Small factories and workshops need a six-axis collaborative robot arm that works beside people without a fence. It tends machines, handles parts and trims edges. The first job is deburring the rims of wooden trays with an electric spindle that the operator already owns.

The buyer runs the arms on two shifts and pays for their repairs. His own fitters must be able to exchange a failed joint at the cell with hand tools. He wants a mid-priced machine, and weighs stopped shifts as heavily as the purchase price. One person should be able to carry the arm to another bench.

The arm must feel light contact at the tool, stay up when the power fails, and let a fitter move a joint by hand without power. Dust and splashes are normal. Existing control boxes supply and command it. About 4,000 arms are needed a year.

| Item | Target or limit |
|---|---|
| Payload | 5 kg, centre of mass up to 80 mm from the tool face |
| Reach from the first axis | 850 mm |
| Each axis | one turn each way, 180°/s |
| Repeatability | 0.05 mm |
| Mass | at most 23 kg with 6 m of supply cable |
| Thickness of the last three joints and tool end | at most 95 mm |
| Contact force to be sensed | up to 50 N |
| Sinking at the tool when power fails at rest | at most 50 mm |
| Supply | 48 V; 10 A lasting, 13 A for 2 s |
| Bench | four M8 bolts on a 132 mm circle |
| Tool face | ISO 9409-1-50-4-M6 |
| Tool supply | 24 V, 18 W, eight-pin M8 socket |
| Protection | IP54 |
| Safety | ISO 10218-1, ISO/TS 15066 |

**Design reasoning**

**What the brief asks of the joints**

Take the arm stretched level, with 5 kg on a tool that points down. The links are 425 and 392.2 mm long, and the wrist adds 99.7 mm, so the load hangs 917 mm from the shoulder axis: 5 × 9.81 × 0.917 = 45 N·m. The arm's own links add about 61, which makes 106 N·m.

At the wrist, a load 80 mm beyond the tool face lies up to 205 mm from the fourth axis: 49 N × 0.205 m = 10 N·m, and about 11.4 with the links beyond. With the tool turned outward at full stretch, the same load lies 817 + 205 = 1,022 mm from the shoulder, farther than the reach asked for, and takes at least 111 N·m there.

**Layout and drives**

1. **The links lie side by side.** With all links in one plane, the forearm would strike the upper arm when folding. I put the upper tube 138 mm beside the first axis and step the forearm back 131 mm. The tubes' radii are 43 and 37 mm, so 51 mm stays free between them when folded.

2. **A motor in every joint.** Motors in the foot with belts would lighten the arm, but a belt fault would open several links. Self-contained joints can be exchanged singly.

3. **Two joint sizes, three of each.** One size would save parts, but the large barrel is 116 mm thick and the wrist may have 95. Its gear and motor also weigh 1.4 kg more. Three of them about 0.85 m out would add some 35 N·m at a shoulder that has at most 4 to spare.

4. **Strain wave gears, 101:1.** A planetary gear with 3 arcminutes of play would move the tool 0.8 mm at 917 mm. The strain wave gear has practically none, and its crossed-roller bearing carries the link. At 180°/s the motor turns at 30 × 101 = 3,030 rpm; it is rated for 3,500.

| Axis | Needed to hold | Lasting / peak |
|---|---|---|
| Base | none when upright | 110 / 150 N·m |
| Shoulder | 106 N·m, tool down; 111, tool outward | 110 / 150 N·m |
| Elbow | about 47 N·m | 110 / 150 N·m |
| Wrist 1 | about 11.4 N·m | 13 / 28 N·m |
| Wrist 2 | about 9 N·m | 13 / 28 N·m |
| Wrist 3 | none with the load on its axis | 13 / 28 N·m |

The large motor sets its joint's limit: 1.52 × 101 × 0.72 = 110 N·m. In the small joint the gear sets it. The base bearing also takes at least 111 N·m as a tilting load, to be confirmed with the gear's maker.

**Staying up without power**

5. **A sprung pin catches a star wheel on the motor shaft.** A friction disc would hold without play, but its spring must hold 111 / 101 = 1.10 N·m, and its coil must beat that spring whenever the arm moves. My solenoid only pushes down a pin with a 0.78 N spring. The price is play: with four spokes, the joint can drop by up to 90 / 101 = 0.89° before one meets the pin.

6. **The star wheel can slip.** Caught at full speed, a rigid wheel would pass the rotor's whole momentum into the pin. Mine is held between greased bronze washers by a wave spring, and slips at 2.5 N·m in the large joint. That is about 250 N·m at the output, above the 150 N·m peak. A knob on each solenoid frees the brake by hand. Someone pinned by the arm can't wait for a screwdriver, so the knob stands in a 12 mm hole in the cap, under a rubber plug that comes out by hand. A knob pressed home 10 mm below the cap's surface would be out of a finger's reach. Mine stands 1 mm above the hole's rim at rest and ends 2.5 mm below it when pressed; a fingertip 16 mm wide dips 8 − √(64 − 36) = 2.7 mm into such a hole. That leaves 0.2 mm, so broad fingers must be tried, and the hole widened if they fail.

**Wires that twist, and encoders that share their path**

7. **No slip rings.** Travel is one turn each way, so fine-stranded wires can twist inside hollow shafts. Slip rings would wear, and would have to carry both the supply and the bus.

8. **A standing tube inside each spinning shaft.** It turns with the output, keeps the wires off the shaft and carries the output's code ring back to the board. One board then reads both the motor and the output without encoder cables.

**Structure and seams**

9. **Drawn aluminium tubes.** The upper tube is 86 mm across with a 5 mm wall, bored to 4.5 at the ends. Under 5 kg its bending moves the tool about 0.08 mm. The forearm's 74 mm tube with its 3 mm wall would give 0.2 mm there. The tubes are shrunk and bonded onto turned ends; a caught brake, slipping at 250 N·m, puts about 3.5 MPa into the worse bond, and epoxy bears 15 or more.

10. **Toothed flanges with V-clamps at the six large seams.** A ring of screws would be slow to open. Here a rubber band comes off, two M4 screws and the clamp halves follow, and the link is free. Teeth carry the torque, and one wide tooth allows only the right position.

11. **Spigots with eight radial screws at the four wrist seams.** These seams are 7.7 mm wide, and the clamp alone is 9. The screws can close only a very small gap, so the 67 mm spigot must be a close fit.

12. **A three-spoked sensor behind the tool face.** Spokes 5 × 5 mm and 12 mm long share 50 N along the tool's axis, which gives 16.7 × 6 / 20.8 = 4.8 MPa at their roots. That is low for 7075, yet silicon gauges can read it. A range of 50 N wouldn't do, as the weight of a full 5 kg load alone uses 49. With the tool level, the load hangs 80 + 17 = 97 mm from the spokes, whose middles lie 20.5 mm off the axis; with 50 N of contact at the same place it puts 2 × 99 × 97 / (3 × 20.5) = 312 N on one of them. The spindle weighs 17 N, 132 mm from the spokes, and 50 N at its tip act 190 mm from them: up to 2 × (50 × 190 + 17 × 132) / (3 × 20.5) = 382 N. So I set the tool board's converter to read 400 N on each spoke. That means 400 × 6 / 20.8 = 115 MPa at the roots, where 7075 endures about 160, and a strain of 0.10% under the grids, to be confirmed with the gauges' maker.

**Making**

- Joint housings and elbow: A356, gravity die cast round sand cores, then machined and powder coated. The cores form the hollow tees and need wide mouths.
- Foot, tube ends, tool body and tool flange: 6061, turned and milled.
- Clamp halves, output flanges and sensor: 7075, turned and milled.
- Caps: PP, injection moulded with draft; 4,000 arms take 12,000 of each size a year, which suits moulds. Slide rings: acetal. Wire guides: PC.
- Mounting plates: A380, pressure die cast.
- Shafts: 42CrMo4, turned and ground. Rotor hubs: free-cutting steel, turned.
- Star wheels and friction washers: blanked. Brake pins: cold headed.
- Bands and knob plugs: NBR, compression moulded. Gaskets: foam, die cut.
- Bought: gear units, motors, bearings, code rings, solenoids, wave springs, screws, gland and tool socket. The gears are ordered with a special cam bore.

**Assembly and service**

1. Press the shaft into the wave generator while this lies in its teeth. Add bearings, preload spring, end plate and rotor.
2. Bond the stator into the housing, drop in brake spring and pin, and screw in the gear and output flange.
3. Fit the brake parts from the cap side and test the slip torque.
4. Add code rings, cable tube, mounting plate, solenoid, board and wire guide.
5. Build up from the foot, threading each harness plug first. Close each seam and stretch its band on before the next link follows.
6. Fit gaskets, caps and knob plugs.

Under a cap, the fitter reaches board, solenoid and plugs. To exchange a joint he unplugs its harnesses, cuts their ties and opens the seams on both sides.

**Check against the brief**

| Target | Verdict |
|---|---|
| 5 kg at 80 mm | Met at wrist 1: 11.4 of 13 N·m. Not shown at the shoulder: about 106 of 110 N·m rests on estimated link masses, so the links must be weighed. Beyond the 850 mm reach, at full stretch with the tool outward, the shoulder needs 111 and can hold that only for a short time |
| Reach 850 mm | Met: 927 mm to the tool's axis, side offset included |
| One turn each way | Missed in use at the elbow: past about 160° it folds the wrist into the base. Is somewhat less than that each way, to leave room for a hand, enough for you? More would need a new layout of the links, which the model doesn't have. The shoulder's turn ends at the bench, 162.5 mm below; does that suit your work? |
| 180°/s | Met joint by joint, at 3,030 of 3,500 rpm; the controller slows some combined moves |
| Repeatability | To be tested |
| 23 kg | Met: 20.6 kg with 6 m of cable. ISO 11228-1 lets a man aged 20 to 45 carry that alone; others need help |
| 95 mm | Met: 78 mm over the wrist caps, 83 mm over the tool socket |
| Force sensing | To be tested; each spoke is read up to 400 N, while 50 N along the axis puts only 17 N on it. This makes the reading coarser, so light contact must be tried with a full load |
| Sinking 50 mm | To be tested: about 28 mm from brake play at full stretch, and more from slip |
| Supply | Met: full load, reach and speed take 11 A, above the lasting 10, but the longest lift is half a turn and takes 180 / 180 = 1 s, within the 2 s allowed for 13 A. Command over the RS-485 bus isn't shown: your boxes' protocol must be checked |
| Bench and tool face | Met: four M8 holes on 132 mm; four M6 threads on 50 mm, spigot 63 mm, recess 31.5 mm |
| Tool supply | Met: 24 V × 0.8 A = 19 W |
| IP54, safety standards | To be tested. At full stretch, one joint at 180°/s already moves the tool at 2.9 m/s, too fast to touch people under ISO/TS 15066: a slower speed must be worked out and set. The spindle's burr needs a guard, which isn't in the model yet |
| Joint exchange at the cell | To be tested |
| Moving a joint by hand | To be tested: the knob frees the brake, but the push through the gear must be measured |
| Two shifts | Gear and bearing life must be worked out from your load cycle |
| Price | Not costed |

Weak spots that remain:

- The shoulder has only 4 N·m in hand with the tool down, and none with it turned outward at full stretch. If the weighed links ask more, it needs a stronger motor; the gear allows 140.
- There are no hard stops, so the program must protect elbow and harness. An error in it could crush a hand between wrist and base, so I have the control box keep the elbow short of 160°, stop shoulder and elbow while 100 mm is still free for a hand between the wrist and the base or foot, and hold the other axes within one turn, as monitored safety limits. The code rings read the same after a whole turn, so when a joint has been turned by hand without power, its harness must be checked for twist before the next start.
- A joint freed by its brake knob sinks, so the arm must be held first. IP54 must be tested with the knob plugs in, and so must that a knock on a plug doesn't free its joint.
- Wrist seams take longer to open than clamped ones.
- The twisting wires need a life test.

The force range and the monitored limits are settings, which the model that follows can't show. Both must be in place and tested before I release the arm to work beside your people.

design.py (build123d, millimetres) builds the pieces and their assembly, and ends with product, the parts list, where each made piece names the folder of its shop programs. Its other words: bodies: what moves as one, the first standing still; joins: how the copies of a body hold; joints: a tree, each at 0 in the pose drawn; stops: copies that meet at the end of a range; couples: gears, screws, belts and cables; followers: pushed along until they touch; springs: their two ends; order: each copy with the way it comes from, and how far; show: about six seconds of the product at work; stands: false if it is held, hung or bolted down; mounted: what a wall, door or bench holds; yearly: how many are made in a year; spec: the ratings, loads, sizes and flows of such a product; drives: what moves each axis; tools: tool points with their payload; harnesses: wires and cables with their ends, holds and runs, cut to length; tolerances: datums, sizes and fits that matter, by piece. Part 1 of 3:

FILE: design.py
"""UR5e six-axis collaborative robot arm: 5 kg payload, 850 mm reach."""
import functools
import math
from types import SimpleNamespace as Sizes

from build123d import *


# ---- Links
SHOULDER_HEIGHT = 162.5
SHOULDER_OFFSET = 138
UPPER_ARM = 425
ELBOW_OFFSET = 131
FOREARM = 392.2
WRIST_1_OFFSET = 126.3
WRIST_2_OFFSET = 99.7
TOOL_OFFSET = 99.6

FOOT_TURN = 63
POSE = {"base": -63, "shoulder": -132, "elbow": -119, "wrist 1": 28, "wrist 2": 80, "wrist 3": 9}
TRAVEL = 360  # of every axis, each way; past about 160 the elbow folds the wrist into the base, which a program must avoid

# ---- Toothed seams, drawn together by a V-clamp under the wide bands
SEAM_WIDTH = 11
FLANK, CLAMP_FLANK = 30, 20  # the clamp's flanks are greased, so that it lets go
TOOTH_TIP = 0.7  # above the seam's middle
RIM_HALF = 2  # thickness of a flange at its rim
KEY_TOOTH, KEY_WIDTH, KEY_DEPTH = 4, 8, 1.3  # the wide tooth and its gap, which let a seam mate one way only
CLAMP_WIDTH, CLAMP_GAP, CLAMP_SEAT, CLAMP_POCKET = 9, 2, 9, 7.4
SEAM_BORED = 1.6  # depth of the recess inside a cast flange's teeth, from the seam's middle
SEAM_WALL, SEAM_FILLET = 8, 1  # end wall and groove of a cast flange: 54 MPa in the fillet at 150 N m, 33 under the rated load
BAND_WALL, BAND_STRETCH, BAND_NIP = 1.3, 0.021, 0.2  # a band's bore is smaller than its seat by this share, and it is wider than its seam
WIDE = Sizes(radius=57.8, clamp=56.5, screw=51, rim=46, neck=42.8, bore=39.5, cored=34, teeth=36)  # radii
MEDIUM = Sizes(radius=48.3, clamp=47, screw=41.5, rim=36.5, neck=33.3, bore=30, cored=26, teeth=28)  # radii

# ---- Wrist seams: a spigot and radial screws under the narrow bands
WRIST_SEAM = 7.7
NECK_LENGTH, NECK_R, SPIGOT_R, SPIGOT_BORE = 6.7, 36.5, 33.5, 26
NECK_SCREW_AT = 3.55  # from the shoulder
NECK_SCREWS = (22.5, 67.5, 112.5, 157.5, 202.5, 247.5, 292.5, 330)  # the odd one clocks the seam
SLIDE_RING, LIP_BACK = 1.1, 0.6  # a housing ends this far short of a turning seam, which leaves its slide ring 0.5 of play

# ---- Joint modules. Z is the joint's axis, with the output below and the cap above; the port runs along +X from the origin.
LARGE = Sizes(
    name="Large", radius=58, end=-63.5, port=63.5, rim=34, slope=23,
    cap_top=62.5, cap_tilt=6, cap_edge=10, cap_dome=3, cap_screw_r=52, cap_screws=((45, 56, 16), (-45, 56, 16), (135, 45, 35), (-135, 45, 35)),  # angle, seat, length
    wall=3.5, floor=-21, floor_t=8, post_r=48.5, posts=(75, 165, -165, -75), lead_turn=20, way=6,  # housing
    gear_r=55, bolt_r=51, bolts=12, screw=4, bolt_length=35, brim=-29, brim_t=3, cup_r=31.5, race_r=42, roller=3.5,  # strain wave gear, size 25
    spline=-60, spline_top=-48, spline_r=42.5, spline_bolt_r=35.5, spline_bolts=16, spline_bolt_length=25, web=5,  # its output
    bearing="6805", seat_r=12.5, bearing_r=18.5, bearing_w=7, collar_r=14.4, tube_r=8.5, tube_seat=7.5, liner=0.5,  # hollow shaft
    stator_r=38, stack=-15, stack_top=6, winding=5, slots=18, rotor_r=23.5, hub_r=19,  # motor
    star=13.5, star_t=2, star_r=40.5, star_teeth=4, star_seat_r=17.5, friction_t=1, clip_groove_r=16.5, clip_t=1.5, pin_r=43, pin_turn=180,  # brake
    output_pole=1.5, motor_pairs=56, board_r=52.5, pad=(42, 16, 35),  # encoders, board and thermal pad
    sockets={"J1": (-26, 6), "J2": (30, -16), "J3": (30, 15), "J4": (-32, -22), "J5": (-27, -7)})  # to shaft, port, motor, brake and wrists
SMALL = Sizes(
    name="Small", radius=38, end=-52, port=40, rim=23.2, slope=22,
    cap_top=53, cap_tilt=3, cap_edge=7, cap_dome=1.5, cap_screw_r=32, cap_screws=((60, 41.5, 20), (-60, 41.5, 20), (180, 37, 35)),
    wall=3, floor=-20, floor_t=6, post_r=31, posts=(90, 157.5, -157.5, -90), lead_turn=28, way=4.5,  # housing
    gear_r=35, bolt_r=32, bolts=8, screw=3, bolt_length=25, brim=-25.5, brim_t=2.5, cup_r=17.8, race_r=26, roller=2.5,  # strain wave gear, size 14
    spline=-46, spline_top=-39, spline_r=25, spline_bolt_r=22, spline_bolts=8, spline_bolt_length=16, web=4,  # its output
    bearing="6803", seat_r=8.5, bearing_r=13, bearing_w=5, collar_r=9.9, tube_r=6, tube_seat=5.5, liner=0.3,  # hollow shaft
    stator_r=25, stack=-15, stack_top=-1, winding=4, slots=12, rotor_r=15, hub_r=11.5,  # motor
    star=7.5, star_t=1.5, star_r=26, star_teeth=4, star_seat_r=12, friction_t=0.8, clip_groove_r=11.45, clip_t=1.2, pin_r=28.5, pin_turn=-128,  # brake
    output_pole=1.28, motor_pairs=48, board_r=34, pad=(20, 6, 24.5),  # encoders, board and thermal pad
    sockets={"J1": (-22.5, 0), "J2": (17, -16), "J3": (20, 10), "J4": (-7, -24), "J5": (13.5, 0.5)})  # to shaft, port, motor, brake and tool
LONG_PORT = WRIST_1_OFFSET + SMALL.end - WRIST_SEAM
GASKET, GASKET_GAP = 2, 1.3  # self-adhesive closed-cell foam, as cut and as squeezed: 40 N on each screw
CAP_PEG, CAP_PEG_DEPTH, CAP_BOSS = 6.3, 2.6, 9.6  # pegs round its screws locate a cap in the housing's bosses and set the gasket's gap
CAP_WALL, CAP_DRAFT, BEAD_HEIGHT, BEAD_PROUD = 2.2, 1.5, 3, 0.9
CAP_LAND, CAP_LAND_DRAFT = 2, 0.6  # a large cap's flanks bulge past the housing; inside, its rim reaches this far over the housing's
CAP_PANEL, CAP_PANEL_TURN = (17, 18), 138  # the pad on the tall side of a wrist cap
STOCK = 1  # left on cast faces that are machined
AIR_GAP, CLIP_PLAY = 0.5, 0.1  # of the motors, and of a circlip in its groove
POLE_CLEAR = 1.1  # the hub's shoulder ends this far inside the rotor's pole faces
GLUE, PRESS, PILOT, SLIP, REGISTER, MOULDED = 0.03, 0.02, 0.005, 0.02, 0.06, 0.25  # fits, on the radius
# Crest-to-crest wave springs: their strip, their room, and how much higher they stand when free
WAVE_TURNS, WAVE_NIP = 3, 0.2
LARGE.preload = Sizes(waves=3, width=3, strip=0.7, room=3.6, press=2.1, newtons=165)  # above the wave generator's thrust of 120 N with 0.55 more room
SMALL.preload = Sizes(waves=3, width=2.3, strip=0.4, room=2.6, press=1.9, newtons=65)  # above its 40 N with 0.7 more
LARGE.drag = Sizes(waves=4, width=5, strip=0.7, room=4, press=1.8, newtons=450)  # between greased bronze washers (friction 0.14) the star wheel slips at 2.5 N m
SMALL.drag = Sizes(waves=4, width=3, strip=0.3, room=2.5, press=2.3, newtons=80)  # and at 0.3 N m
STAR_ROOT, STAR_TIP, STAR_SUNK, STAR_FILLET = 8, 2.5, 3, 12  # a spoke of the large star wheel: its widths, how far inside the ring it begins, its blend
# The bearings that centre the cable tubes in the rotor hubs, right under the output code rings
LARGE.steady = Sizes(bought="BEARING 6803", seat_r=8.5, bearing_r=13, bearing_w=5, collar_r=9.9)
SMALL.steady = Sizes(bought="thin ball bearing 6701-ZZ, 12 x 18 x 4", seat_r=6, bearing_r=9, bearing_w=4, collar_r=7)
CABLE_TUBE_WALL, LINER_PROUD = 1, 1
SET_SCREW, SET_SCREW_LENGTH, TUBE_SCREWS, RING_SCREW = 2.5, 6, (0, 90), 180  # lock the code rings where a gauge has set their gap
OUTPUT_PAIRS, NONIUS_IN = 32, 3.6  # pole pairs of the master track; the nonius track has one less and lies so far inside it
MOTOR_POLE, MOTOR_TRACK, CODE_RING_T = 1.2, 3, 2  # a track's field falls to a thousandth within 3.5 mm, so neither ring reaches the other's readers
GEAR_PILOT = 1.2  # the end plate's spigot in the flexspline's brim
LARGE.cam_press, SMALL.cam_press, BEARING_PRESS, STEADY_PRESS = PRESS, 0.015, 0.006, 0.004  # on the radius
PLATE_T, BOARD_GAP, BOARD_T, SENSOR_GAP, PAD_T = 2.5, 3, 1.6, 1.5, 3.5
GUIDE_WALL, GUIDE_FLANGE, GUIDE_POST, GUIDE_TIE = 1.1, 1.3, (2.6, 4.4, 16), 13  # the bush in a board's middle hole, its post and the height of the tie
TIE_POST, TIE_POST_HEIGHT = 5, 14
PLATE_DRAFT = 2  # of a mounting plate's rim, notches and bore
LARGE.gate, SMALL.gate, GATE_T, GATE_STUB = 4.4, 2.8, 2.3, 0.3  # width and thickness of its gate, and the stub that trimming leaves
PIN_D, PIN_LENGTH, PIN_HEAD_D, PIN_HEAD, PIN_TRAVEL, SPRING_LENGTH = 5, 13, 8, 3, 3.5, 8  # brake pin, drawn released
SPRING_D, SPRING_WIRE, SPRING_FREE = 4.5, 0.3, 15  # 0.39 N with the pin in the star wheel, 0.78 N released
SOLENOID_D, SOLENOID_LENGTH, SOLENOID_THREAD, SOLENOID_NOSE, PLUNGER_REACH, RELEASE_KNOB = 11, 20, 6, 4, 12.5, 8
KNOB_END, KNOB_PROUD = 31.5, 1  # the knob's end: above the solenoid's seat when pressed, and above the cap's collar at rest
KNOB_HOLE, KNOB_COLLAR, PLUG_NIP = 12, 1.6, 0.2  # the knob's hole in the cap, the wall of the collar round it, and the squeeze of its plug
for m in (LARGE, SMALL):
    m.room_r = m.radius - m.wall
    m.lip = m.end + LIP_BACK
    m.sleeve_top = m.stack_top + 1.5
    m.pin_seat = m.star - PIN_HEAD - 1
    m.solenoid = m.pin_seat + PIN_HEAD + PLUNGER_REACH
    m.knob_rim = m.solenoid + KNOB_END + PIN_TRAVEL - KNOB_PROUD
    m.clip = m.star + m.star_t + m.friction_t
    m.drag_seat = m.star - m.friction_t - m.drag.room
    m.flat_r, m.flats = m.clip_groove_r - 0.2, m.drag_seat + 1.5
    m.plate = m.clip + m.clip_t + 3
    m.board = m.plate + PLATE_T + BOARD_GAP
    m.ring_top = m.board - SENSOR_GAP
    m.front_bearing = m.spline - m.bearing_w
    m.rear_bearing = m.floor - 2 - m.preload.room - m.bearing_w
    m.tube_end = m.front_bearing - 1 - m.tube_seat
    m.tube_top = m.ring_top - 0.5 - m.liner
    m.tube_bore = m.tube_r - CABLE_TUBE_WALL
    m.wire_r = m.tube_bore - m.liner
    m.guide_r = m.wire_r + GUIDE_POST[0] + 0.3
    m.hub_top = m.ring_top - CODE_RING_T - 0.5
    m.steady.z = m.hub_top - 0.5 - m.steady.bearing_w
    m.master_r = OUTPUT_PAIRS * m.output_pole / math.pi
    m.track_r = m.motor_pairs * MOTOR_POLE / math.pi
    m.brim_r = m.bolt_r - m.screw
    m.cam_seat_r = m.collar_r - 0.5
    m.hub_seat_r = m.seat_r - 0.5
    m.drag_r = m.star_seat_r + 0.2 + m.drag.width
    m.tie_r = m.board_r - m.way - TIE_POST / 2
    m.ring_seat = m.clip + m.clip_t + 0.5

# ---- Foot
FOOT_R, FOOT_RIM, FOOT_CONE = 74.5, 18, 80
FOOT_BOLT_R, FOOT_HOLE, FOOT_POCKET_R, FOOT_POCKET_FLARE, FOOT_BOLT_SEAT = 66, 8.5, 8.1, 45, 11
FOOT_BOLTS = (45, 135, 225, 315)  # M8
FOOT_LIP, FOOT_LIP_SWEEP = 0.4, 24  # the chamfer on the open edge of each pocket's floor, and the angle that it runs through
FOOT_ROOM_R, FOOT_CEILING, EARTH_R, EARTH_TURN = 52, 68, 45.5, 120
COVER_R, COVER_T, COVER_DEPTH, COVER_SCREW_R = 59.5, 1.5, 4, 55.5
COVER_SCREWS = (20, 110, 200, 290)
GLAND_Z, GLAND_SEAT, BASE_CABLE = 30, 65, 8.2

# ---- Tubes and elbow
UPPER_TUBE_R, UPPER_WALL, UPPER_FLARE = 43, 4.5, 23  # the flare is measured from the middle of its seam
FOREARM_TUBE_R, FOREARM_WALL, FOREARM_FLARE = 37, 2.5, 21
FLARE_RIM = 4.5
TUBE_SPIGOT, TUBE_LAND, TUBE_SHRINK, TUBE_BOND = 28, 8, 0.04, 0.1  # a spigot, its shrunk land, and the bond line beyond it: 1.6 MPa at 150 N m
SEAM_AT = LARGE.port + SEAM_WIDTH / 2
ELBOW_IN, ELBOW_OUT, ELBOW_WALL = ELBOW_OFFSET - SEAM_AT - SEAM_WIDTH / 2, 60, 3.5
ELBOW_ROWS = (((-57.2, 40), (58.1, 53)), ((-51, 18.5), (58.4, 51.4)), ((-35.5, -5.5), (58.6, 50.3)),
              ((-13, -27), (58.8, 49.6)), ((12.5, -41), (59, 49)), ((38, -47.2), (59.4, 48.5)))  # x, z of each round section's outer and inner point
UPPER_TUBE = UPPER_ARM - 2 * (SEAM_AT + UPPER_FLARE)
FOREARM_START = ELBOW_OUT + SEAM_WIDTH / 2 + FOREARM_FLARE
FOREARM_TUBE = FOREARM - SMALL.port - WRIST_SEAM - 1 - FOREARM_START

# ---- Tool end. Z points out of the tool face, from the shoulder of its seam.
TOOL_LENGTH = TOOL_OFFSET + SMALL.end - WRIST_SEAM
TOOL_R, TOOL_BODY, TOOL_GAP = 37.5, 28.5, 0.5
TOOL_SPIGOT_R, TOOL_SPIGOT, TOOL_RECESS_R, TOOL_RECESS, TOOL_BOLT_R, TOOL_PIN = 31.5, 6.5, 15.75, 6, 25, 6  # ISO 9409-1-50-4-M6
TOOL_BOLTS = (45, 135, 225, 315)
SOCKET_Z, SOCKET_FLAT = 8, 36.3
TOOL_ROOM_R, SENSOR_Z, SENSOR_R, SENSOR_SCREW_R = 28.5, 20.5, 35, 31.5
SENSOR_RIM_R, SENSOR_HUB_R, SENSOR_HUB_SCREW_R, SPOKE_W, SENSOR_T = 26.5, 12, 8.5, 5, 5
HUB_SCREWS = (30, 90, 150, 210, 270, 340)  # the odd one clocks the flange
SPOKE_ROOT, GAUGE_GRIDS, GAUGE_LEAD_R = 14.5, (16.8, 24.2), 18.5  # the grids lie at both ends of a spoke, where it bends most
HUB_PIN_R, HUB_PIN_D, HUB_PIN_LENGTH = 9, 3, 8  # spring pins, which carry the torque of wrist 3 into the flange
TOOL_SEAL, TOOL_SEAL_R, TOOL_REBATE = 2, 36.6, 0.9
SPOKES, TOOL_POSTS = (60, 180, 300), (120, 240, 0)
SENSOR_SCREWS = [a + side for a in SPOKES for side in (-12, 12)]
TOOL_TIE, TOOL_TIE_SLOTS = -3, (-2.4, 2.4)  # the harness is tied to the board ahead of its plug
TOOL_BOARD_R, TOOL_BOARD_SCREW_R, TOOL_BOARD_GAP = 28, 25, 4

ADAPTER_ANGLE, ADAPTER_R, ADAPTER_T, ADAPTER_WEB = 45, 37, 9, 22
SPINDLE_REACH, SPINDLE_ARM, SPINDLE_HEIGHT = 149, 62, 37
STRAP_W, STRAP_T, STRAP_LAP, UPPER_STRAP, FOREARM_STRAP = 20, 2, 70, 155, 96  # the lap in degrees; the places from the seams where the tubes begin

TRAY_TURN, TRAY_HEIGHT, TRAY_WALL = 68, 15, 4  # the wooden trays that it works on
LARGE_TRAY, SMALL_TRAY = Sizes(at=(-58, -698), size=(215, 160)), Sizes(at=(-260, -631), size=(195, 115))

# ---- Standard screws: pitch, clearance hole, head diameter, key
METRIC = {2.5: (0.45, 2.9, 4.5, 2), 3: (0.5, 3.4, 5.5, 2.5), 4: (0.7, 4.5, 7, 3), 6: (1, 6.6, 10, 5), 8: (1.25, 9, 13, 6)}

UP = (Align.CENTER, Align.CENTER, Align.MIN)
DOWN = (Align.CENTER, Align.CENTER, Align.MAX)
PORT = Rot(0, 90, 0)  # turns Z onto X
FLIP = Rot(180, 0, 0)


def tan(angle):
    return math.tan(math.radians(angle))


def polar(r, angle, *z):
    return (r * math.cos(math.radians(angle)), r * math.sin(math.radians(angle)), *z)


def evenly(count):
    """Angles of a bolt circle that straddles the X axis."""
    return [(k + 0.5) * 360 / count for k in range(count)]


def lift(z):
    return Pos(0, 0, z)


def spin(angle):
    return Rot(0, 0, angle)


def broken(points, edge=0.3):
    """An outline (r, z) with its square outside corners chamfered; a third number is that corner's own chamfer."""
    area = sum(a[0] * b[1] - b[0] * a[1] for a, b in zip(points, points[1:] + points[:1]))
    outline = []
    for before, corner, after in zip(points[-1:] + points[:-1], points, points[1:] + points[:1]):
        at = Vector(*corner[:2])
        u, v = (at - Vector(*before[:2])).normalized(), (Vector(*after[:2]) - at).normalized()
        square = u.cross(v).Z * math.copysign(1, area) > 0.99 and at.X > 0
        size = corner[2] if len(corner) > 2 else edge * square
        outline += [(p.X, p.Y) for p in ((at - u * size, at + v * size) if size else (at,))]
    return outline


def half_section(points, place=Location(), groove=None):
    """The sketch of an outline (r, z), to be revolved about the Z of its place; the corners at the radius groove are rounded."""
    with BuildSketch(Plane(place * Plane.XZ.location)) as sketch:
        with BuildLine():
            Polyline(*points, close=True)
        make_face()
        if groove:
            fillet(sketch.vertices().filter_by(lambda v: abs(v.X - groove) < 0.01), SEAM_FILLET)
    return sketch.sketch


def ring_outline(inner, outer, low, high):
    return [(inner, low), (outer, low), (outer, high), (inner, high)]


def turned(points):
    with BuildPart() as piece:
        revolve(half_section(points), Axis.Z)
    return piece.part


def holes(r, angles, d, z):
    """The sketch of holes on a circle, at the height z."""
    with BuildSketch(Plane.XY.offset(z)) as sketch:
        with Locations(*[polar(r, a) for a in angles]):
            Circle(d / 2)
    return sketch.sketch


def lugs(r, angles, width, reach, z):
    """The sketch of lugs with a round nose at the radius r, which run out to reach."""
    with BuildSketch(Plane.XY.offset(z)) as sketch:
        with Locations(*[spin(a) * Pos(r, 0) for a in angles]):
            Circle(width / 2)
            Rectangle(reach - r, width, align=(Align.MIN, Align.CENTER))
    return sketch.sketch


# ---- Seams

def seam_outline(s, z=0, way=1):
    """A toothed flange from its bore over the rim to its neck; its middle lies at z, and it faces +Z or (way -1) -Z."""
    root = RIM_HALF + (s.rim - s.neck) * tan(CLAMP_FLANK)
    return [(s.bore, z + way * TOOTH_TIP, 0), (s.rim, z + way * TOOTH_TIP, 0), (s.rim, z - way * RIM_HALF), (s.neck, z - way * root)]


def seam_stock(s):
    """The same flange as cast."""
    back = -SEAM_WIDTH / 2
    return [(0, back - 1), (s.rim + STOCK, back - 1), (s.rim + STOCK, TOOTH_TIP + STOCK), (0, TOOTH_TIP + STOCK)]


def seam_swarf(s):
    """What the lathe takes off a cast flange."""
    back, out = -SEAM_WIDTH / 2, s.rim + 3
    return [(0, -SEAM_BORED), (s.bore, -SEAM_BORED), *[p[:2] for p in seam_outline(s)], (s.neck, back), (out, back), (out, 3), (0, 3)]


def seam_room(s, room):
    """The core behind a cast flange, where the wall swells into the neck."""
    wall = -SEAM_WIDTH / 2 - SEAM_WALL
    return [(room, wall - 7), (room - 4, wall), (s.cored + 2, wall), (s.cored, wall + 2), (s.cored, 19.5), (0, 19.5)]


def tooth_angles(s):
    """The gaps between the teeth, and the wide gap."""
    pitch = 360 / s.teeth
    return [(k + 0.25) * pitch for k in range(s.teeth) if k != KEY_TOOTH], -(KEY_TOOTH + 0.25) * pitch


def tooth_root(s, r):
    """The roots rise toward the axis, so that the flanks of two like flanges bear along their whole length."""
    return -r * math.sin(math.pi / 2 / s.teeth) * tan(FLANK)


@functools.cache
def tooth_gaps(rim):
    s = WIDE if rim == WIDE.rim else MEDIUM
    angles, key = tooth_angles(s)
    top = TOOTH_TIP + 0.1
    with BuildPart() as gap:
        for r in (s.bore - 1, s.rim + 1):
            half = (top - tooth_root(s, r)) / tan(FLANK)
            with BuildSketch(Plane.YZ.offset(r)):
                Polygon((0, tooth_root(s, r)), (half, top), (-half, top), align=None)
        loft(ruled=True)
    with BuildPart() as gaps:
        with Locations(*map(spin, angles)):
            add(gap.part)
        with Locations(spin(key) * Pos((s.bore + s.rim) / 2, 0, -KEY_DEPTH)):
            Box(s.rim - s.bore + 3, KEY_WIDTH, 3, align=UP)
    return gaps.part


def neck_screw_places(shoulder):
    """The radial screws of a wrist seam, at the faces of their heads; shoulder has its Z along the neck."""
    return [shoulder * spin(a) * Pos(NECK_R, 0, NECK_SCREW_AT) * PORT for a in NECK_SCREWS]


def neck_outline():
    """A wrist neck from the bottom of its bore to its outer shoulder."""
    return [(SPIGOT_R, 0), (SPIGOT_R, NECK_LENGTH - 0.4), (SPIGOT_R + 0.4, NECK_LENGTH), (NECK_R, NECK_LENGTH), (NECK_R, 0)]


def neck_hole():
    return turned([(0, -4), (1.35, -4), (1.35, -1.45), (3.7, 0.9), (0, 0.9)])


# ---- Housings

def rim_plane(m, above=0):
    """The slanted face that the cap sits on."""
    return Plane((0, 0, m.rim + above), x_dir=(1, 0, tan(m.slope)), z_dir=(-tan(m.slope), 0, 1))


def tee_sections(m):
    """Barrel and port are equally thick. Their blend is tight in the crotch and fades out toward the sides."""
    sections, far = [], m.radius + 35
    for k in range(25):
        half, y = polar(m.radius, -88.5 + 177 * k / 24)
        lower = half / m.radius * (m.port - m.radius - 0.5 + 0.6 * (m.radius - half))
        upper = half / m.radius * (1 + 0.5 * (m.radius - half))
        with BuildSketch(Plane.XZ.offset(-y)) as section:
            with BuildLine():
                Polyline((half + lower, -half), (far, -half), (far, half), (half + upper, half))
                Bezier((half + upper, half), (half, half), (half, half + upper))
                Polyline((half, half + upper), (half, far), (-half, far), (-half, -far), (half, -far), (half, -half - lower))
                Bezier((half, -half - lower), (half, -half), (half + lower, -half))
            make_face()
        sections.append(section.sketch.face())
    return sections


def cap_boss_face(m, angle):
    """Height of the counterbore's floor in a cap screw's boss."""
    return round(m.rim + tan(m.slope) * polar(m.cap_screw_r, angle)[0] - CAP_PEG_DEPTH, 1)


def housing_skin(m, port, rim_stock=0):
    """The outside as cast, still solid."""
    with BuildPart() as skin:
        loft(tee_sections(m))
        split(bisect_by=rim_plane(m, rim_stock), keep=Keep.BOTTOM)
        split(bisect_by=Plane.XY.offset(m.lip - STOCK), keep=Keep.TOP)
        split(bisect_by=Plane.YZ.offset(port), keep=Keep.BOTTOM)
        if m is LARGE:
            revolve(half_section(seam_stock(WIDE), PORT * lift(SEAM_AT)), Axis.X)
        else:
            revolve(half_section(ring_outline(0, NECK_R + STOCK, port - 1, port + NECK_LENGTH + STOCK), PORT), Axis.X)
    return skin.part


def housing_fittings(m):
    """Motor sleeve, posts and bosses inside the barrel."""
    deck, reach = m.floor + m.floor_t - 1, m.radius - 1.5
    with BuildPart() as fittings:
        revolve(half_section(ring_outline(m.stator_r - 3, m.stator_r + m.wall, deck, m.sleeve_top)), Axis.Z)
        extrude(lugs(m.stator_r + 1.5, m.posts, 6, reach, deck), m.sleeve_top - deck)
        extrude(lugs(m.post_r, m.posts, 6, reach, deck), m.plate - 1 - deck)
        extrude(lugs(m.pin_r, [m.pin_turn], 9, reach, deck), m.pin_seat + STOCK - deck)
        for angle, _, _ in m.cap_screws:
            extrude(lugs(m.cap_screw_r, [angle], CAP_BOSS, reach, cap_boss_face(m, angle) - 8), 16)
        split(bisect_by=rim_plane(m), keep=Keep.BOTTOM)
        extrude(holes(m.post_r, m.posts, 6.6, deck), m.plate + STOCK - deck)
    return fittings.part


def housing_core(m, port):
    """The room inside as cast, running out through all three mouths."""
    deck = m.floor + m.floor_t
    room, mouth, wall = m.room_r - 0.3, SPIGOT_R - 2.5, port - m.wall
    if m is LARGE:
        throat = [(r, SEAM_AT + z) for r, z in seam_room(WIDE, room)]
    else:
        throat = [(room, wall - 2), (room - 2, wall), (mouth + 0.5, wall), (mouth, wall + 0.5), (mouth, port + 25), (0, port + 25)]
    with BuildPart() as core:
        revolve(half_section([(0, 0), (room, 0), *throat], PORT), Axis.X)
        with Locations((0, 0, deck)):
            Cylinder(m.radius + 2.5 * (m is LARGE), 60, align=DOWN, mode=Mode.SUBTRACT)
            Cylinder(m.room_r, m.cap_top + 10 - deck, align=UP)
        add(housing_fittings(m), mode=Mode.SUBTRACT)
        revolve(half_section([(0, m.end - 20), (m.gear_r - STOCK, m.end - 20), (m.gear_r - STOCK, m.floor - STOCK), (m.stator_r - 1.5, m.floor - STOCK),
                              (m.stator_r - 1.5, m.plate), (0, m.plate)]), Axis.Z)
    return core.part


def housing_casting(m, port):
    with BuildPart() as casting:
        add(housing_skin(m, port))
        extrude(holes(m.post_r, m.posts, 6.6, 0), m.plate + STOCK)
        add(housing_core(m, port), mode=Mode.SUBTRACT)
    return casting.part


def housing_bore(m):
    seat = m.stator_r + GLUE
    return [(m.gear_r + 0.5, m.lip), (m.gear_r, m.lip + 0.5), (m.gear_r, m.floor), (seat + 0.5, m.floor), (seat, m.floor + 0.5), (seat, m.stack_top)]


def housing(m, port):
    with BuildPart() as piece:
        add(housing_casting(m, port))
        # gear bore and stator seat
        revolve(half_section([(0, m.end - 2), (m.radius + 1, m.end - 2), (m.radius + 1, m.lip), *housing_bore(m), (0, m.stack_top)]), Axis.Z, mode=Mode.SUBTRACT)
        extrude(holes(m.bolt_r, evenly(m.bolts), m.screw, m.floor), m.floor_t + 4, mode=Mode.SUBTRACT)
        # posts, brake pin bore and cap screws
        extrude(holes(m.post_r, m.posts, 8, m.plate), 60, mode=Mode.SUBTRACT)
        extrude(holes(m.post_r, m.posts, 2.5, m.plate), -8, mode=Mode.SUBTRACT)
        extrude(holes(m.pin_r, [m.pin_turn], 10, m.pin_seat), 5, mode=Mode.SUBTRACT)
        extrude(holes(m.pin_r, [m.pin_turn], PIN_D, m.pin_seat), -PIN_LENGTH - SPRING_LENGTH, mode=Mode.SUBTRACT)
        for angle, _, _ in m.cap_screws:
            extrude(holes(m.cap_screw_r, [angle], CAP_PEG + 2 * MOULDED, cap_boss_face(m, angle)), 6, mode=Mode.SUBTRACT)
            extrude(holes(m.cap_screw_r, [angle], 3, cap_boss_face(m, angle)), -11, mode=Mode.SUBTRACT)
        # the port's half of its seam
        if m is LARGE:
            revolve(half_section(seam_swarf(WIDE), PORT * lift(SEAM_AT), WIDE.neck), Axis.X, mode=Mode.SUBTRACT)
            with Locations(PORT * lift(SEAM_AT)):
                add(tooth_gaps(WIDE.rim), mode=Mode.SUBTRACT)
        else:
            revolve(half_section([(0, 0), *neck_outline(), (NECK_R + 1.2, 0), (NECK_R + 1.2, 10), (0, 10)], PORT * lift(port)), Axis.X, mode=Mode.SUBTRACT)
            with Locations(*neck_screw_places(PORT * lift(port))):
                add(neck_hole(), mode=Mode.SUBTRACT)
    return piece.part


# ---- Caps

def cap_dome(m, wall=0):
    """A low cone with a domed top, leaning away from the port; with wall, the room inside it."""
    lean = Rot(0, -m.cap_tilt, 0)
    far, near = [(lean.inverse() * Pos(x, 0, m.rim + GASKET_GAP + x * tan(m.slope))).position for x in (0.2 - m.radius, m.radius - 0.2)]
    taper, top = tan(m.cap_tilt + CAP_DRAFT), m.cap_top - wall
    middle = (near.X + far.X + (near.Z - far.Z) * taper) / 2
    foot = near.X - middle + near.Z * taper - wall
    corner = (foot - (top - m.cap_dome) * taper, top - m.cap_dome)
    place = lean * Pos(middle, 0, 0)
    with BuildPart() as dome:
        with BuildSketch(Plane(place * Plane.XZ.location)) as outline:
            with BuildLine():
                Polyline((0, top), (0, 0), (foot, 0), corner)
                TangentArc((0, top), corner, tangent=(1, 0))
            make_face()
            fillet(outline.vertices().sort_by_distance(corner)[0], m.cap_edge - wall)
        revolve(axis=Axis(place.position, Plane(place).z_dir))
    return dome.part


def cap_skin(m):
    """The outside of a cap, still solid: dome, bead, and on the wrists a pad."""
    r, stretch = m.radius + BEAD_PROUD, math.hypot(1, tan(m.slope))
    with BuildPart() as skin:
        for rise, inset in ((0, 0), (BEAD_HEIGHT - 1, 0.1), (BEAD_HEIGHT - 0.3, 0.35), (BEAD_HEIGHT, 0.8)):
            with BuildSketch(rim_plane(m, GASKET_GAP + rise)):
                Ellipse((r - inset) * stretch, r - inset)
        loft(ruled=True)
        add(cap_dome(m))
        if m is SMALL:
            with BuildPart():
                with Locations(spin(CAP_PANEL_TURN) * lift(m.rim - m.radius * tan(m.slope))):
                    Cone(m.radius, m.radius - 0.3, CAP_PANEL[1] + 7, align=UP)
                    Box(r, CAP_PANEL[0], 30, align=(Align.MIN, Align.CENTER, Align.MIN), mode=Mode.INTERSECT)
        split(bisect_by=rim_plane(m, GASKET_GAP), keep=Keep.TOP)
    return skin.part


def cap_room(m):
    """The hollow of a cap, round its screw bosses."""
    with BuildPart() as room:
        add(cap_dome(m, CAP_WALL))
        if m is LARGE:
            high = m.cap_top + m.cap_edge
            Cone(*[m.radius - CAP_LAND + (m.rim - z) * tan(CAP_LAND_DRAFT) for z in (0, high)], high, align=UP, mode=Mode.INTERSECT)
        for angle, seat, _ in m.cap_screws:
            loft([lugs(m.cap_screw_r, [angle], 6.4, m.radius + 2, 0), lugs(m.cap_screw_r, [angle], 7.6, m.radius + 2, seat)], ruled=True, mode=Mode.SUBTRACT)
            loft([lugs(m.cap_screw_r, [angle], 9.6, m.radius + 2, seat - CAP_WALL), lugs(m.cap_screw_r, [angle], 10.4, m.radius + 2, seat + 18)], ruled=True, mode=Mode.SUBTRACT)
    return room.part


def cap_pockets(m):
    """Screw pockets, open to the side."""
    with BuildPart() as pockets:
        for angle, seat, _ in m.cap_screws:
            loft([lugs(m.cap_screw_r, [angle], 6.4, m.radius + 2, seat), lugs(m.cap_screw_r, [angle], 7.2, m.radius + 2, seat + 18)], ruled=True)
    return pockets.part


def cap_pins(m):
    """The screw holes, widening toward the rim."""
    with BuildPart() as pins:
        for angle, seat, _ in m.cap_screws:
            with Locations(polar(m.cap_screw_r, angle, 0)):
                Cone(1.7 + seat * tan(0.55), 1.7, seat, align=UP)
    return pins.part


def cap_pegs(m):
    """The bosses run on through the gasket, and end square to their screws."""
    with BuildPart() as pegs:
        with Locations(*[polar(m.cap_screw_r, angle, cap_boss_face(m, angle)) for angle, _, _ in m.cap_screws]):
            Cone(CAP_PEG / 2, CAP_PEG / 2 + 0.1, 6, align=UP)
    return pegs.part


def cap(m):
    with BuildPart() as piece:
        add(cap_skin(m))
        with Locations(polar(m.pin_r, m.pin_turn, m.knob_rim)):  # a level collar for the knob's plug
            Cone(KNOB_HOLE / 2 + KNOB_COLLAR + 0.4, KNOB_HOLE / 2 + KNOB_COLLAR, 8, align=DOWN)
        add(cap_room(m), mode=Mode.SUBTRACT)
        add(cap_pegs(m))
        add(cap_pockets(m), mode=Mode.SUBTRACT)
        add(cap_pins(m), mode=Mode.SUBTRACT)
        with Locations(polar(m.pin_r, m.pin_turn, m.knob_rim)):
            Cone(KNOB_HOLE / 2 - 0.1, KNOB_HOLE / 2, 10, align=DOWN, mode=Mode.SUBTRACT)
    return piece.part


def gasket(m):
    """Sticks to the milled rim; its lugs seal round the cap's pegs."""
    stretch, outer = math.hypot(1, tan(m.slope)), m.radius - 0.1
    screws = [(x * stretch + 0.2, y) for x, y in (polar(m.cap_screw_r, a) for a, _, _ in m.cap_screws)]
    with BuildPart() as piece:
        with BuildSketch():
            Ellipse(outer * stretch, outer)
            with BuildSketch(mode=Mode.SUBTRACT):
                Ellipse((outer - 3.4) * stretch, outer - 3.4)
                with Locations(*screws):
                    Circle(5.6, mode=Mode.SUBTRACT)
            with Locations(*screws):
                Circle(CAP_PEG / 2 + 0.4, mode=Mode.SUBTRACT)
        extrude(amount=GASKET)
    return piece.part


# ---- Elbow

def elbow_bend(wall=0):
    """Round sections that turn from the elbow's axis into the forearm; with wall, the room inside."""
    rows = [((-WIDE.radius, ELBOW_IN), (WIDE.radius, ELBOW_IN)), *ELBOW_ROWS, ((ELBOW_OUT, -MEDIUM.radius), (ELBOW_OUT, MEDIUM.radius))]
    with BuildPart() as bend:
        for outer, inner in rows:
            a, b = Vector(outer[0], 0, outer[1]), Vector(inner[0], 0, inner[1])
            with BuildSketch(Plane((a + b) / 2, x_dir=b - a, z_dir=(b - a).cross(Vector(0, 1, 0)))):
                Circle((b - a).length / 2 - wall)
        loft()
    return bend.part


ELBOW_SEAMS = ((WIDE, lift(ELBOW_IN + SEAM_WIDTH / 2), Axis.Z), (MEDIUM, PORT * lift(ELBOW_OUT + SEAM_WIDTH / 2), Axis.X))


def elbow_skin():
    with BuildPart() as skin:
        add(elbow_bend())
        for s, place, axis in ELBOW_SEAMS:
            revolve(half_section(seam_stock(s), place), axis)
    return skin.part


def elbow_core():
    with BuildPart() as core:
        add(elbow_bend(ELBOW_WALL))
        split(bisect_by=Plane.XY.offset(ELBOW_IN - SEAM_WALL + 1), keep=Keep.BOTTOM)
        split(bisect_by=Plane.YZ.offset(ELBOW_OUT - SEAM_WALL + 1), keep=Keep.BOTTOM)
        for s, place, axis in ELBOW_SEAMS:
            revolve(half_section([(0, -16), (s.cored + 6, -16), (s.cored, -10), (s.cored, 20), (0, 20)], place), axis)
    return core.part


def make_elbow():
    with BuildPart() as piece:
        add(elbow_skin())
        add(elbow_core(), mode=Mode.SUBTRACT)
        for s, place, axis in ELBOW_SEAMS:
            revolve(half_section(seam_swarf(s), place, s.neck), axis, mode=Mode.SUBTRACT)
            with Locations(place):
                add(tooth_gaps(s.rim), mode=Mode.SUBTRACT)
    return piece.part


# ---- Foot

def foot_outline():
    top = SHOULDER_HEIGHT - SEAM_AT
    shoulder = top - SEAM_WIDTH / 2
    return broken([*seam_outline(WIDE, top), (WIDE.neck, shoulder), (WIDE.radius, shoulder), (WIDE.radius, FOOT_CONE), (FOOT_R, FOOT_RIM), (FOOT_R, 0, 0.6),
                   (COVER_R + 0.5, 0), (COVER_R + 0.5, COVER_DEPTH), (FOOT_ROOM_R, COVER_DEPTH), (FOOT_ROOM_R, FOOT_CEILING), (WIDE.bore, FOOT_CEILING, 1)])


def make_foot():
    with BuildPart() as piece:
        revolve(half_section(foot_outline()), Axis.Z)
        with Locations(lift(SHOULDER_HEIGHT - SEAM_AT)):
            add(tooth_gaps(WIDE.rim), mode=Mode.SUBTRACT)
        with BuildSketch(mode=Mode.PRIVATE) as pocket:
            with BuildLine():
                x, y = polar(FOOT_POCKET_R, 90 + FOOT_POCKET_FLARE)
                dx, dy = polar(25, FOOT_POCKET_FLARE)
                ThreePointArc((x, y), (-FOOT_POCKET_R, 0), (x, -y))
                Polyline((x, -y), (x + dx, -y - dy), (x + dx, y + dy), (x, y))
            make_face()
        with BuildSketch(Plane.XY.offset(FOOT_RIM)):
            with PolarLocations(FOOT_BOLT_R, 4, FOOT_BOLTS[0]):
                add(pocket.sketch)
        extrude(amount=FOOT_CONE, mode=Mode.SUBTRACT)
        lip = [(FOOT_R - FOOT_LIP, FOOT_RIM), (FOOT_R + FOOT_LIP, FOOT_RIM - 2 * FOOT_LIP), (FOOT_R + FOOT_LIP, FOOT_RIM)]
        for angle in FOOT_BOLTS:
            revolve(half_section(lip, spin(angle - FOOT_LIP_SWEEP / 2)), Axis.Z, FOOT_LIP_SWEEP, mode=Mode.SUBTRACT)
        extrude(holes(FOOT_BOLT_R, FOOT_BOLTS, FOOT_HOLE, 0), FOOT_RIM, mode=Mode.SUBTRACT)
        extrude(holes(FOOT_BOLT_R, FOOT_BOLTS, 14, FOOT_BOLT_SEAT), FOOT_RIM - FOOT_BOLT_SEAT, mode=Mode.SUBTRACT)
        extrude(holes(FOOT_BOLT_R, (90, 270), 8, 0), 10, mode=Mode.SUBTRACT)  # for two locating pins
        extrude(holes(COVER_SCREW_R, COVER_SCREWS, 3, COVER_DEPTH), 9, mode=Mode.SUBTRACT)
        extrude(holes(EARTH_R, [EARTH_TURN], 4, FOOT_CEILING), 11, mode=Mode.SUBTRACT)  # earth screw
        with Locations(Pos(GLAND_SEAT, 0, GLAND_Z) * PORT):  # cable gland
            Cylinder(12.5, 15, align=UP, mode=Mode.SUBTRACT)
            Cylinder(8, 18, align=DOWN, mode=Mode.SUBTRACT)
    return piece.part


def make_foot_cover():
    with BuildPart() as piece:
        Cylinder(COVER_R, COVER_T, align=UP)
        extrude(holes(COVER_SCREW_R, COVER_SCREWS, 3.4, 0), COVER_T, mode=Mode.SUBTRACT)
    return piece.part


# ---- Tubes

def spigot_outline(seat, z, way):
    """From a tube's end at z into the tube: a land that the tube is shrunk on, then a lap that is bonded."""
    land, lap = seat + TUBE_SHRINK, seat - TUBE_BOND
    return [(land, z), (land, z + way * TUBE_LAND), (lap, z + way * (TUBE_LAND + 1)), (lap, z + way * TUBE_SPIGOT, 0.6)]


def tube_flange_outline(s, tube_r, wall, flare):
    back, bore = -SEAM_WIDTH / 2, min(tube_r - wall - 3, s.bore - 1)
    return broken([*seam_outline(s), (s.neck, back), (s.radius, back), (s.radius, back - FLARE_RIM), (tube_r, -flare, 0),
                   *spigot_outline(tube_r - wall, -flare, -1), (bore, -flare - TUBE_SPIGOT, 1), (bore, -12), (s.bore, -8)])


def tube_flange(s, *tube):
    with BuildPart() as piece:
        revolve(half_section(tube_flange_outline(s, *tube)), Axis.Z)
        add(tooth_gaps(s.rim), mode=Mode.SUBTRACT)
    return piece.part


def make_upper_flange():
    return tube_flange(WIDE, UPPER_TUBE_R, UPPER_WALL, UPPER_FLARE)


def make_forearm_flange():
    return tube_flange(MEDIUM, FOREARM_TUBE_R, FOREARM_WALL, FOREARM_FLARE)


def tube_outline(r, wall, length):
    """Drawn tube, bored true at both ends."""
    seat, deep = r - wall, TUBE_SPIGOT + 1
    return [(seat + 0.4, 0), (r, 0), (r, length), (seat + 0.4, length), (seat, length - 0.4), (seat, length - deep), (seat - 0.5, length - deep - 1),
            (seat - 0.5, deep + 1), (seat, deep), (seat, 0.4)]


def make_upper_tube():
    return turned(tube_outline(UPPER_TUBE_R, UPPER_WALL, UPPER_TUBE))


def make_forearm_tube():
    return turned(tube_outline(FOREARM_TUBE_R, FOREARM_WALL, FOREARM_TUBE))


def radial_threads(shoulder):
    with BuildPart() as threads:
        with Locations(*neck_screw_places(shoulder)):
            Cylinder(1.25, 11.5, align=DOWN)
    return threads.part


def forearm_spigot_outline():
    seat = FOREARM_TUBE_R - FOREARM_WALL
    return broken([(SPIGOT_BORE, 0.2, 0.5), (SPIGOT_R - PILOT, 0.2, 0.5), (SPIGOT_R - PILOT, NECK_LENGTH),
                   (NECK_R, NECK_LENGTH, 0), (NECK_R, WRIST_SEAM), (FOREARM_TUBE_R, WRIST_SEAM, 0), (FOREARM_TUBE_R, WRIST_SEAM + 1, 0),
                   *spigot_outline(seat, WRIST_SEAM + 1, 1), (seat - 3, WRIST_SEAM + 1 + TUBE_SPIGOT, 1), (seat - 3, 13), (SPIGOT_BORE, 7.5)])


def make_forearm_spigot():
    with BuildPart() as piece:
        revolve(half_section(forearm_spigot_outline()), Axis.Z)
        add(radial_threads(Location()), mode=Mode.SUBTRACT)
    return piece.part


# ---- Clamps, bands and slide rings

def clamp_outline(s):
    bore, root, half = s.neck + 0.6, s.rim + 0.8, CLAMP_WIDTH / 2
    mouth, bottom = [RIM_HALF + (s.rim - r) * tan(CLAMP_FLANK) for r in (bore, root)]
    return broken([(bore, -half, 0), (s.clamp, -half), (s.clamp, half), (bore, half, 0), (bore, mouth), (root, bottom), (root, -bottom), (bore, -mouth)])


def clamp_half(s):
    with BuildPart() as piece:
        revolve(half_section(clamp_outline(s)), Axis.Z, 180)
        split(bisect_by=Plane.ZX.offset(CLAMP_GAP / 2), keep=Keep.TOP)
        with BuildSketch(Plane.ZX.offset(CLAMP_SEAT)):
            add(lugs(s.screw, [90], CLAMP_POCKET, s.clamp + 1, 0))
        extrude(amount=30, mode=Mode.SUBTRACT)
        with Locations(Pos(s.screw, CLAMP_SEAT) * Rot(-90, 0, 0)):
            Cylinder(2.25, 10, align=DOWN, mode=Mode.SUBTRACT)
        with Locations(Pos(-s.screw, CLAMP_GAP / 2) * Rot(-90, 0, 0)):
            Cylinder(2, 12, align=UP, mode=Mode.SUBTRACT)
    return piece.part


def band(seat, width):
    """Drawn flush outside, though the stretch lifts it by up to 1"""
    return turned(ring_outline(seat * (1 - BAND_STRETCH), seat + BAND_WALL, -width / 2, width / 2))


def slide_ring_outline(m):
    """The band grips its rim; face and collar run on the housing as a labyrinth."""
    outer = WIDE.clamp if m is LARGE else NECK_R
    bore, seat = m.gear_r - (1.6 if m is LARGE else 1.3), m.gear_r - MOULDED * (1.4 if m is LARGE else 1)
    return [(bore, -SLIDE_RING), (outer, -SLIDE_RING), (outer, 0), (seat, 0), (seat, 2), (seat - 0.2, 2.2), (bore, 2.2)]


# ---- Made parts inside a joint

def output_flange_outline(m):
    seat, tight = m.spline - m.web, m.bearing_r - BEARING_PRESS
    if m is LARGE:
        rim = [(WIDE.bore, seat), *seam_outline(WIDE, -SEAM_AT, -1), (WIDE.neck, m.end), (WIDE.rim - 0.5, m.end + 1.5), (WIDE.rim - 0.5, m.spline + 2)]
    else:
        face = m.end - WRIST_SEAM
        rim = [(SPIGOT_BORE, seat), (SPIGOT_BORE, face, 0), (SPIGOT_R - PILOT, face, 0.5), (SPIGOT_R - PILOT, m.end + 1), (m.spline_r + 2.5, m.spline - 1), (m.spline_r + 2.5, m.spline + 2)]
    return broken([(m.tube_r, m.tube_end), (m.bearing_r + 3, m.tube_end, 0), (m.bearing_r + 3, seat), *rim,
                   (m.spline_r + PILOT, m.spline + 2), (m.spline_r + PILOT, m.spline), (tight, m.spline, 0.5), (tight, m.front_bearing),
                   (m.bearing_r - 2, m.front_bearing), (m.bearing_r - 2, m.front_bearing - 1), (m.tube_r, m.front_bearing - 1)])


def tube_screw_places(m):
    """The set screws that lock the cable tube in the output flange, at their sockets."""
    return [spin(a) * Pos(m.tube_r - SLIP + SET_SCREW_LENGTH, 0, m.tube_end + 2.7) * PORT for a in TUBE_SCREWS]


def ring_screw_place(m):
    """The set screw of the motor's code ring, which bears on a flat of the hub."""
    return spin(RING_SCREW) * Pos(m.flat_r + SET_SCREW_LENGTH, 0, (m.ring_seat + m.hub_top) / 2) * PORT


def output_flange(m):
    with BuildPart() as piece:
        revolve(half_section(output_flange_outline(m)), Axis.Z)
        extrude(holes(m.spline_bolt_r, evenly(m.spline_bolts), METRIC[m.screw][1], m.spline), -m.web, mode=Mode.SUBTRACT)
        with Locations(*tube_screw_places(m)):
            Cylinder(SET_SCREW / 2, SET_SCREW_LENGTH + 1, align=DOWN, mode=Mode.SUBTRACT)
            Cylinder(METRIC[SET_SCREW][1] / 2, m.radius, align=UP, mode=Mode.SUBTRACT)
        if m is LARGE:
            with Locations(lift(-SEAM_AT) * FLIP):
                add(tooth_gaps(WIDE.rim), mode=Mode.SUBTRACT)
        else:
            add(radial_threads(lift(m.end - WRIST_SEAM)), mode=Mode.SUBTRACT)
    return piece.part


def end_plate_outline(m):
    """Its spigot centres it on the gear itself; its rim stands clear of the housing."""
    under, hub, rim = m.brim + m.brim_t, m.bearing_r + 3, m.gear_r - 0.15
    return broken([(m.bearing_r, m.rear_bearing, 0.5), (hub, m.rear_bearing), (hub, under - GEAR_PILOT), (m.brim_r - PILOT, under - GEAR_PILOT), (m.brim_r - PILOT, under),
                   (rim, under), (rim, m.floor, 0.5), (m.bearing_r - 2.5, m.floor), (m.bearing_r - 2.5, m.floor - 2), (m.bearing_r, m.floor - 2)])


def end_plate(m):
    with BuildPart() as piece:
        revolve(half_section(end_plate_outline(m)), Axis.Z)
        extrude(holes(m.bolt_r, evenly(m.bolts), METRIC[m.screw][1], m.floor), -6, mode=Mode.SUBTRACT)
    return piece.part


def shaft_seats(m):
    """Radii under the bearings, the wave generator and the rotor hub, with their interference."""
    return m.seat_r + BEARING_PRESS, m.cam_seat_r + m.cam_press, m.hub_seat_r + PRESS


def shaft_outline(m):
    bore, top, (seat, cam, hub) = m.tube_r + 0.5, m.stack_top + 4, shaft_seats(m)
    return broken([(bore, m.front_bearing), (seat, m.front_bearing, 0.5), (seat, m.spline), (cam, m.spline), (cam, m.spline_top),
                   (m.collar_r, m.spline_top, 0), (m.collar_r, m.rear_bearing), (seat, m.rear_bearing), (seat, m.stack - 2, 0.15),
                   (hub, m.stack - 2), (hub, top, 0.5), (bore, top)])


def rotor_hub_outline(m):
    collar, seat, land, pocket = m.drag_r, m.star_seat_r - SLIP, m.clip + m.clip_t, m.steady.z - 0.8  # the tube's bearing floats in its pocket
    return broken([(m.hub_seat_r, m.stack - 2, 0.2), (m.hub_r - GLUE, m.stack - 2, 0.5), (m.hub_r - GLUE, m.stack_top), (collar, m.stack_top, collar - m.rotor_r + POLE_CLEAR),
                   (collar, m.drag_seat), (seat, m.drag_seat), (seat, m.clip - CLIP_PLAY, 0), (m.clip_groove_r, m.clip - CLIP_PLAY), (m.clip_groove_r, land),  # groove to DIN 471
                   (seat, land, 0), (seat, m.hub_top), (m.steady.bearing_r, m.hub_top), (m.steady.bearing_r, pocket), (m.hub_seat_r, pocket, 0)])


def rotor_hub(m):
    """Two flats key the friction washers, so that nothing slips on spring or circlip."""
    with BuildPart() as piece:
        revolve(half_section(rotor_hub_outline(m)), Axis.Z)
        with Locations(*[(side * (m.flat_r + 2), 0, m.flats) for side in (1, -1)]):
            Box(4, m.star_seat_r, m.hub_top, align=UP, mode=Mode.SUBTRACT)
    return piece.part


def friction_washer(m):
    with BuildPart() as piece:
        with BuildSketch():
            Circle(m.drag_r)
            with BuildSketch(mode=Mode.SUBTRACT):
                Circle(m.star_seat_r + 0.08)
                Rectangle(2 * (m.flat_r + 0.08), 2 * m.drag_r, mode=Mode.INTERSECT)
        extrude(amount=m.friction_t)
    return piece.part


def spoked_star_wheel(m):
    """A light ring whose tapered spokes give a little when the pin catches one at full speed."""
    root = m.drag_r - STAR_SUNK
    with BuildPart() as piece:
        with BuildSketch() as star:
            Circle(m.drag_r)
            with PolarLocations(0, m.star_teeth, 180 / m.star_teeth):
                Polygon((root, -STAR_ROOT / 2), (m.star_r, -STAR_TIP / 2), (m.star_r, STAR_TIP / 2), (root, STAR_ROOT / 2), align=None)
            fillet(star.vertices().sort_by_distance((0, 0, 0))[:2 * m.star_teeth], STAR_FILLET)
            fillet(star.vertices().sort_by_distance((0, 0, 0))[-2 * m.star_teeth:], 1)
            Circle(m.star_seat_r + 0.1, mode=Mode.SUBTRACT)
        extrude(amount=m.star_t)
    return piece.part


def star_wheel(m):
    pitch, tip = 360 / m.star_teeth, math.degrees(2 / m.star_r)
    with BuildPart() as piece:
        with BuildSketch() as star:
            with BuildLine():
                for a in evenly(m.star_teeth):
                    Line(polar(m.star_r, a - tip), polar(m.star_r, a + tip))
                    ThreePointArc(polar(m.star_r, a + tip), polar(m.star_r * 0.68, a + pitch / 2), polar(m.star_r, a + pitch - tip))
            make_face()
            fillet(star.vertices(), 1)
            Circle(m.star_seat_r + 0.1, mode=Mode.SUBTRACT)
        extrude(amount=m.star_t)
    return piece.part


def brake_pin_outline():
    return broken([(0, -PIN_LENGTH), (PIN_D / 2 - 0.04, -PIN_LENGTH), (PIN_D / 2 - 0.04, 0), (PIN_HEAD_D / 2, 0), (PIN_HEAD_D / 2, PIN_HEAD), (0, PIN_HEAD)])


def make_brake_pin():
    return turned(brake_pin_outline())


def make_brake_spring():
    return turned(ring_outline(SPRING_D / 2 - SPRING_WIRE, SPRING_D / 2, 0, SPRING_LENGTH))


def make_knob_plug():
    """Closes a cap over the brake's knob; a fingernail under its rim lifts it out."""
    bore, skirt, rim, room = RELEASE_KNOB / 2 + 0.7, KNOB_HOLE / 2 + PLUG_NIP, KNOB_HOLE / 2 + KNOB_COLLAR + 1, KNOB_PROUD + 0.6
    return turned([(0, room), (bore, room), (bore, -4), (skirt - 0.4, -4), (skirt, -3.4), (skirt, 0), (rim, 0), (rim, 1.6), (skirt + 0.3, room + 1.6), (0, room + 1.6)])

def cable_tube_outline(m):
    """Keeps the wires off the spinning shaft, and carries the output's angle back to the board."""
    shank, seat = m.tube_r - SLIP, m.tube_r + STEADY_PRESS
    return broken([(m.tube_bore, m.tube_end, 0), (shank, m.tube_end), (shank, m.steady.z - 2), (seat, m.steady.z - 1), (seat, m.tube_top), (m.tube_bore, m.tube_top, 0)])


def guide_seat(m, play):
    """The sketch of the wire guide's sleeve, with the key under its post."""
    with BuildSketch() as seat:
        Circle(m.wire_r + GUIDE_WALL + play)
        with Locations((m.wire_r + 1.2, 0)):
            Circle(1.2 + play)
    return seat.sketch


def wire_guide(m):
    """Lines the board's middle hole. The harness is tied to its post, so that the joint's twist ends short of the plug."""
    thick, wide, high = GUIDE_POST
    with BuildPart() as piece:
        extrude(guide_seat(m, 0), -BOARD_T)
        Cylinder(m.guide_r, GUIDE_FLANGE, align=UP)
        for z, draft in ((GUIDE_FLANGE, 0), (high, 0.6)):
            with BuildSketch(Plane.XY.offset(z)):
                with Locations((m.wire_r + thick / 2, 0)):
                    RectangleRounded(thick - draft, wide - draft, 0.8)
        loft()
        revolve(half_section([(0, -BOARD_T), (m.wire_r + 0.5, -BOARD_T), (m.wire_r + 0.1, 0.4 - BOARD_T), (m.wire_r - 0.05, GUIDE_FLANGE), (0, GUIDE_FLANGE)]), Axis.Z, mode=Mode.SUBTRACT)
    return piece.part


def deck_outline(m):
    """Plate and board: round, with notches for the cap screws."""
    with BuildSketch() as outline:
        Circle(m.board_r)
        add(lugs(m.cap_screw_r, [a for a, _, _ in m.cap_screws], 12, m.radius, 0), mode=Mode.SUBTRACT)
    return outline.sketch


def mounting_plate(m):
    """Carries the solenoid and the board, and leads the board's heat into the housing."""
    bore = round(m.track_r + MOTOR_TRACK)
    with BuildPart() as piece:
        with BuildSketch():
            add(deck_outline(m))
            add(lugs(m.board_r - m.way / 2 + 0.8, [-m.lead_turn], m.way + 1, m.radius, 0), mode=Mode.SUBTRACT)
        extrude(amount=PLATE_T, taper=PLATE_DRAFT)
        Cone(bore, bore + PLATE_T * tan(PLATE_DRAFT), PLATE_T, align=UP, mode=Mode.SUBTRACT)
        with Locations((0, -m.board_r)):
            Box(m.gate, 2 * GATE_STUB, GATE_T, align=UP)
        with Locations(polar(m.tie_r, -m.lead_turn, PLATE_T)):  # the harness is tied to this post
            Cone(TIE_POST / 2, TIE_POST / 2 - 0.3, TIE_POST_HEIGHT, align=UP)
        with Locations(*[polar(m.post_r, a, PLATE_T) for a in (0, *m.posts)]):
            Cone(2.8, 2.65, BOARD_GAP, align=UP)
        with Locations(*[polar(m.post_r, a, 0) for a in m.posts]):
            Cone(1.35, 1.6, PLATE_T + BOARD_GAP, align=UP, mode=Mode.SUBTRACT)
        with Locations(polar(m.pin_r, m.pin_turn, m.solenoid - m.plate)):
            Cone(4.9, 4.8, m.solenoid - m.plate - PLATE_T, align=DOWN)
            Cylinder(SOLENOID_THREAD / 2, m.solenoid - m.plate, align=DOWN, mode=Mode.SUBTRACT)
    return piece.part


def drive_board(m):
    with BuildPart() as piece:
        with BuildSketch():
            add(deck_outline(m))
            add(lugs(m.pin_r, [m.pin_turn], SOLENOID_D + 2, m.radius, 0), mode=Mode.SUBTRACT)
            add(lugs(m.tie_r + 0.8, [-m.lead_turn], TIE_POST + 2.5, m.radius, 0), mode=Mode.SUBTRACT)
            add(holes(m.post_r, m.posts, 2.7, 0), mode=Mode.SUBTRACT)
            add(guide_seat(m, 0.1), mode=Mode.SUBTRACT)
        extrude(amount=BOARD_T)
    return piece.part


# ---- Tool end

def tool_body_outline():
    neck = [(r, -z, 0) for r, z in neck_outline()]
    return broken([(TOOL_ROOM_R, 0), *neck, (TOOL_R, 0), (TOOL_R, TOOL_BODY), (TOOL_SEAL_R, TOOL_BODY, 0), (TOOL_SEAL_R, TOOL_BODY - TOOL_REBATE),
                   (SENSOR_R, TOOL_BODY - TOOL_REBATE), (SENSOR_R, SENSOR_Z), (TOOL_ROOM_R, SENSOR_Z)])


def make_tool_body():
    with BuildPart() as piece:
        revolve(half_section(tool_body_outline()), Axis.Z)
        with Locations(*neck_screw_places(FLIP)):
            add(neck_hole(), mode=Mode.SUBTRACT)
        extrude(holes(SENSOR_SCREW_R, SENSOR_SCREWS, 3, SENSOR_Z), -8, mode=Mode.SUBTRACT)
        with Locations(Pos(SOCKET_FLAT, 0, SOCKET_Z) * PORT):
            Box(12, 30, 3, align=UP, mode=Mode.SUBTRACT)
            Cylinder(4, 10, align=DOWN, mode=Mode.SUBTRACT)
    return piece.part


def sensor_outline():
    top = SENSOR_Z + SENSOR_T
    return broken([(0, SENSOR_Z), (SENSOR_R - REGISTER, SENSOR_Z, 0.5), (SENSOR_R - REGISTER, SENSOR_Z + 3), (TOOL_BOARD_R, SENSOR_Z + 3), (TOOL_BOARD_R, top),
                   (SENSOR_HUB_R, top), (SENSOR_HUB_R, SENSOR_Z + 3), (0, SENSOR_Z + 3)])


def sensor_windows():
    with BuildSketch(Plane.XY.offset(SENSOR_Z)) as windows:
        Circle(SENSOR_RIM_R)
        Circle(SPOKE_ROOT, mode=Mode.SUBTRACT)
        with Locations(*map(spin, SPOKES)):
            Rectangle(SENSOR_R, SPOKE_W, align=(Align.MIN, Align.CENTER), mode=Mode.SUBTRACT)
        with Locations(*[polar(SENSOR_RIM_R, a) for a in TOOL_POSTS]):
            Circle(4.5, mode=Mode.SUBTRACT)
        fillet([v for v in windows.vertices() if abs(v.Y) > 0.1 and all(abs(v.Y - polar(SENSOR_RIM_R, a)[1]) > 0.01 for a in TOOL_POSTS)], 2.6)
    return windows.sketch


def make_sensor_body():
    """Hub and rim joined by three gauged spokes, which bend to an S."""
    with BuildPart() as piece:
        revolve(half_section(sensor_outline()), Axis.Z)
        extrude(sensor_windows(), SENSOR_T, mode=Mode.SUBTRACT)
        extrude(holes(SENSOR_SCREW_R, SENSOR_SCREWS, 3.4, SENSOR_Z), 3, mode=Mode.SUBTRACT)
        extrude(holes(SENSOR_HUB_SCREW_R, HUB_SCREWS, 3.4, SENSOR_Z), 3, mode=Mode.SUBTRACT)
        extrude(holes(HUB_PIN_R, SPOKES, HUB_PIN_D, SENSOR_Z), 3, mode=Mode.SUBTRACT)
        extrude(holes(TOOL_BOARD_SCREW_R, TOOL_POSTS, 2.5, SENSOR_Z), SENSOR_T, mode=Mode.SUBTRACT)
    return piece.part
